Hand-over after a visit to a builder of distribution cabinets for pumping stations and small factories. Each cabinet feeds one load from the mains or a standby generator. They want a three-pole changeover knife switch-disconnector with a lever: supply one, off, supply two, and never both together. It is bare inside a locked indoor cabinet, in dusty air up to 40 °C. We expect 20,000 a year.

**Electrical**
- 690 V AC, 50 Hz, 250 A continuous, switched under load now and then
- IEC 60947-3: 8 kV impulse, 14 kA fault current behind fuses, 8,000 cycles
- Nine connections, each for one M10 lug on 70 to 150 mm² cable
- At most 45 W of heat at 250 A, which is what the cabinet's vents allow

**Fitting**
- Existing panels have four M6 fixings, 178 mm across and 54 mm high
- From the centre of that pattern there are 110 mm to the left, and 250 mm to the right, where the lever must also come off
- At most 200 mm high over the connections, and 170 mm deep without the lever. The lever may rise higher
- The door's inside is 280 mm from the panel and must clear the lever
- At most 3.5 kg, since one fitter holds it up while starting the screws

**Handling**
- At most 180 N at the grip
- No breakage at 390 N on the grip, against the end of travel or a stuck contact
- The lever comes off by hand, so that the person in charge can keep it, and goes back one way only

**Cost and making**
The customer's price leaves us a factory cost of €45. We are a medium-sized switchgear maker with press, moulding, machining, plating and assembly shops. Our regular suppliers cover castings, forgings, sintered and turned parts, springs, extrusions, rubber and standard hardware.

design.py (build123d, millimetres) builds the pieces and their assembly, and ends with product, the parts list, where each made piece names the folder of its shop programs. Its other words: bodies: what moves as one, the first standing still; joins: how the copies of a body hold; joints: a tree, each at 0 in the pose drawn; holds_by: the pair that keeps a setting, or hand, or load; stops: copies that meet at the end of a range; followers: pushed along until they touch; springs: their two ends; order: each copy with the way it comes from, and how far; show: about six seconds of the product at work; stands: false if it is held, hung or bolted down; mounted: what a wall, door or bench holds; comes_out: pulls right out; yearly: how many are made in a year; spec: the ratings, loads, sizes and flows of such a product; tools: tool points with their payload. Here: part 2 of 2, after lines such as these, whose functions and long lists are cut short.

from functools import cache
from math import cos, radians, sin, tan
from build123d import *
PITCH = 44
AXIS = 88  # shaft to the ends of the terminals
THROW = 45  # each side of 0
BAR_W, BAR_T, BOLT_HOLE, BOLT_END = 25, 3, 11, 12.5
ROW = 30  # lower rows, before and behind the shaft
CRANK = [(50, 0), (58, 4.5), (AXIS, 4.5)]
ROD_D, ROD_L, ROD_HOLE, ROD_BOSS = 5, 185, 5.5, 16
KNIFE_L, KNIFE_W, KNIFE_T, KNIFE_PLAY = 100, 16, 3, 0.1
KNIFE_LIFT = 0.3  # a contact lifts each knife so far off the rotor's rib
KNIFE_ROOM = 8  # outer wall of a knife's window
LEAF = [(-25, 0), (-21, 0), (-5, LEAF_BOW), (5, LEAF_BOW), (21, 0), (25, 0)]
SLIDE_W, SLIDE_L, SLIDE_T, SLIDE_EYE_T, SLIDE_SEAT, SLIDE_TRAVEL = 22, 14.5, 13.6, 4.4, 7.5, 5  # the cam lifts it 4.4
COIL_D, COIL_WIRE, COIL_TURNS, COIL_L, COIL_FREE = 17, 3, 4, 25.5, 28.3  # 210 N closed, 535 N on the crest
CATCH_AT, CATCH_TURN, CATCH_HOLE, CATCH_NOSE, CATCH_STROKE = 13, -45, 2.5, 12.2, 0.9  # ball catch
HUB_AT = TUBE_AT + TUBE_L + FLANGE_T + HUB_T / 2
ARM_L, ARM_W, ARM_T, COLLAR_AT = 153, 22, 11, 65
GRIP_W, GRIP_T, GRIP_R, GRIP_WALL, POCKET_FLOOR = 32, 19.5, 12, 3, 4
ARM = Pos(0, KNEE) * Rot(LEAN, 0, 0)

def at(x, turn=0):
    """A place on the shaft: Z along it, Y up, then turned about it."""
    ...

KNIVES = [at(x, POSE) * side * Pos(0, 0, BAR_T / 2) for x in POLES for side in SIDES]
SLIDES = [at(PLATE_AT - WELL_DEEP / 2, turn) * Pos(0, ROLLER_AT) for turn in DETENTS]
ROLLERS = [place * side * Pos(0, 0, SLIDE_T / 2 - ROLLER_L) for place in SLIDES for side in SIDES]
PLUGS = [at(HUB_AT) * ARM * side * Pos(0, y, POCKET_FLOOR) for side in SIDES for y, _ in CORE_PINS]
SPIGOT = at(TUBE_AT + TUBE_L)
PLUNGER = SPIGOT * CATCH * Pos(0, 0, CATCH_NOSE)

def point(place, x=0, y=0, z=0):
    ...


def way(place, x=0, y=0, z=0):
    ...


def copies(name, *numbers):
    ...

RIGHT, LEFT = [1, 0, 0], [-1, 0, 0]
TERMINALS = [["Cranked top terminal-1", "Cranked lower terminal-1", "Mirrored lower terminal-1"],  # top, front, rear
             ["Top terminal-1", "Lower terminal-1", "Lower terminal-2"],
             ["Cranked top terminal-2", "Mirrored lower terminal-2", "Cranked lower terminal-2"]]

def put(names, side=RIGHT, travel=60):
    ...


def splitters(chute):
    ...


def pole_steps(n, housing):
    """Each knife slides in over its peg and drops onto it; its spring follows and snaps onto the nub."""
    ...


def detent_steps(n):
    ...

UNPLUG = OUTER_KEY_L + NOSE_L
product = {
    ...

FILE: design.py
    "joins": [
        # The slotted pin is larger when free and grips both drilled holes by its own spring
        *[["Socket pin-1", name, "press"] for name in ("Socket-1", "Index cam-1")],
        ["Lever-1", "Lever core-1", "overmould"],
        *[[name, "Spigot-1", "glue"] for name in ("Lever screw-1", "Catch body-1")],  # thread lock
        ["Pointer-1", "Shaft end-1", "glue"],
        *[[name, "Lever-1", "glue"] for name in copies("Lever plug", 1, 2, 3, 4)],
        *[[f"Contact spring-{n}", f"Rotor-{(n + 1) // 2}", "snap"] for n in range(1, 7)],
        *[[name, cheek, "stake"] for n in range(1, 7) for name in splitters(n) for cheek in copies("Chute cheek", 2 * n - 1, 2 * n)],
    ],
    "joints": [
        {"name": "throw", "type": "hinge", "on": "frame", "moves": "shaft", "at": [0, 0, AXIS], "axis": RIGHT, "range": [0, 2 * THROW],
         "holds_by": ["Roller-1", "Index cam-1"]},
        {"name": "unplug", "type": "slide", "on": "shaft", "moves": "lever", "at": point(SPIGOT), "axis": RIGHT, "range": [0, UNPLUG],
         "comes_out": True, "holds_by": ["Catch ball-1", "Socket-1"]},
        {"name": "catch", "type": "slide", "on": "lever", "moves": "ball", "at": point(PLUNGER), "axis": way(PLUNGER, z=-1), "range": [0, CATCH_STROKE]},
        # A knife also rocks a little on its peg, and only its spring limits how far it lifts
        *[{"name": f"spread {n}", "type": "slide", "on": "shaft", "moves": f"knife {n}", "at": point(place), "axis": way(place, z=1),
           "range": [-KNIFE_LIFT, KNIFE_LIFT]} for n, place in enumerate(KNIVES, 1)],
        *[{"name": f"index {n}", "type": "slide", "on": "frame", "moves": f"detent {n}", "at": point(place), "axis": way(place, y=1),
           "range": [0, SLIDE_TRAVEL]} for n, place in enumerate(SLIDES, 1)],
        *[{"name": f"spin {n}", "type": "hinge", "on": f"detent {(n + 1) // 2}", "moves": f"roller {n}", "at": point(place), "axis": RIGHT}
          for n, place in enumerate(ROLLERS, 1)],
    ],
    "stops": [{"joint": "throw", "at": end, "between": ["Index cam-1", "Right housing-1"]} for end in (0, 2 * THROW)]
    + [{"joint": "unplug", "at": 0, "between": ["Spigot-1", "Socket-1"]}],
    "followers": [
        {"joint": "catch", "between": ["Catch ball-1", "Socket-1"], "toward": -1},
        # A lower contact lifts the knife's other end a little later, and the rotor's rib stops it when open
        *[{"joint": f"spread {n}", "between": [f"Contact knife-{n}", TERMINALS[(n - 1) // 2][0]], "toward": -1} for n in range(1, 7)],
        *[{"joint": f"index {n}", "between": [f"Roller-{2 * n - 1}", "Index cam-1"], "toward": -1} for n in (1, 2)],
    ],
    "springs": [{"copy": f"Detent spring-{n}", "from": [f"detent {n}", point(place, y=SLIDE_SEAT)], "to": ["frame", point(place, y=SLIDE_SEAT + COIL_L)]}
                for n, place in enumerate(SLIDES, 1)]
    + [{"copy": f"Contact spring-{n}", "from": ["shaft", point(place, z=KNIFE_ROOM - BAR_T / 2)], "to": [f"knife {n}", point(place, x=LEAF[-1][0], z=KNIFE_T)]}
       for n, place in enumerate(KNIVES, 1)],
    "order": [
        {"put": ["Left housing-1"]},
        *pole_steps(1, "Middle housing-1"), *pole_steps(2, "Middle housing-2"), *pole_steps(3, "Right housing-1"),
        put(["Shaft end-1"], LEFT), put(["End plate-1"], LEFT), put(["Pointer-1"], LEFT),
        put(["Index cam-1"]), detent_steps(1), detent_steps(2), put(["@detent 1", "@detent 2"]),
        # With the cam on a stop and the well still open, a hand press pushes each spring in through a tapered guide.
        put(copies("Detent spring", 1, 2)), put(["Bearing plate-1"]),
        put(copies("Tie rod", 1, 2), LEFT, ROD_L), put(["Earth strip-1"]),
        *[put(copies(name, *pair), side, 15) for pair, side in (((1, 2), LEFT), ((3, 4), RIGHT)) for name in ("Washer", "Spring washer", "Nut")],
        put(["Socket-1"]), put(["Socket pin-1"], [0, 0, 1]),
        {"group": "handle", "steps": [
            {"put": ["Lever core-1"]}, put(["Lever-1"]),  # the lever is moulded round the core, not pushed on
            *[put([f"Lever plug-{n}"], way(place, z=1), 20) for n, place in enumerate(PLUGS, 1)],
            put(["Spigot-1"], LEFT), put(["Lever washer-1"]), put(["Lever screw-1"]),
            put(["Catch body-1", "Catch ball-1"], way(PLUNGER, z=-1), 30)]},
        put(["@handle"]),
    ],
    "show": [{"move": {"throw": THROW}, "seconds": 1.1}, {"move": {"throw": 2 * THROW}, "seconds": 1.1}, {"move": {"throw": THROW}, "seconds": 1.1},
             {"move": {"unplug": UNPLUG}, "seconds": 0.8}, {"move": {"unplug": 0}, "seconds": 0.8}, {"move": {"throw": 0}, "seconds": 1.1}],
    "stands": False,
    "mounted": ["End plate-1", "Bearing plate-1"],
    "spec": {
        # The fault current is conditional, behind fuses, and the loss is the rated limit
        "volts": 690, "amps": 250, "hz": 50, "ka": 14, "bil_kv": 8, "watts_lost": 45, "ip": 0, "grams": 3150,
        "mates": [[name, "lug M10", [n * (PITCH + CRANK[-1][1]) + BAR_T / 2, y, z], RIGHT] for n, pole in enumerate(TERMINALS, -1)
                  for name, (y, z) in zip(pole, [(0, 2 * AXIS - BOLT_END), (-ROW, BOLT_END), (ROW, BOLT_END)])],
        "swap": {"pull": [0, -1, 0], "grip": "Right housing-1", "live": False, "tools": True},  # the whole switch, off its panel
        # About three times the operating force, and the same on the grip with the cam on its stop
        "loads": [{"joint": "throw", "newtons": 390},
                  {"on": "Lever-1", "newtons": 390, "way": [0, 1, 0], "at": point(at(HUB_AT) * ARM, y=ARM_L - GRIP_W)}],
    },
}
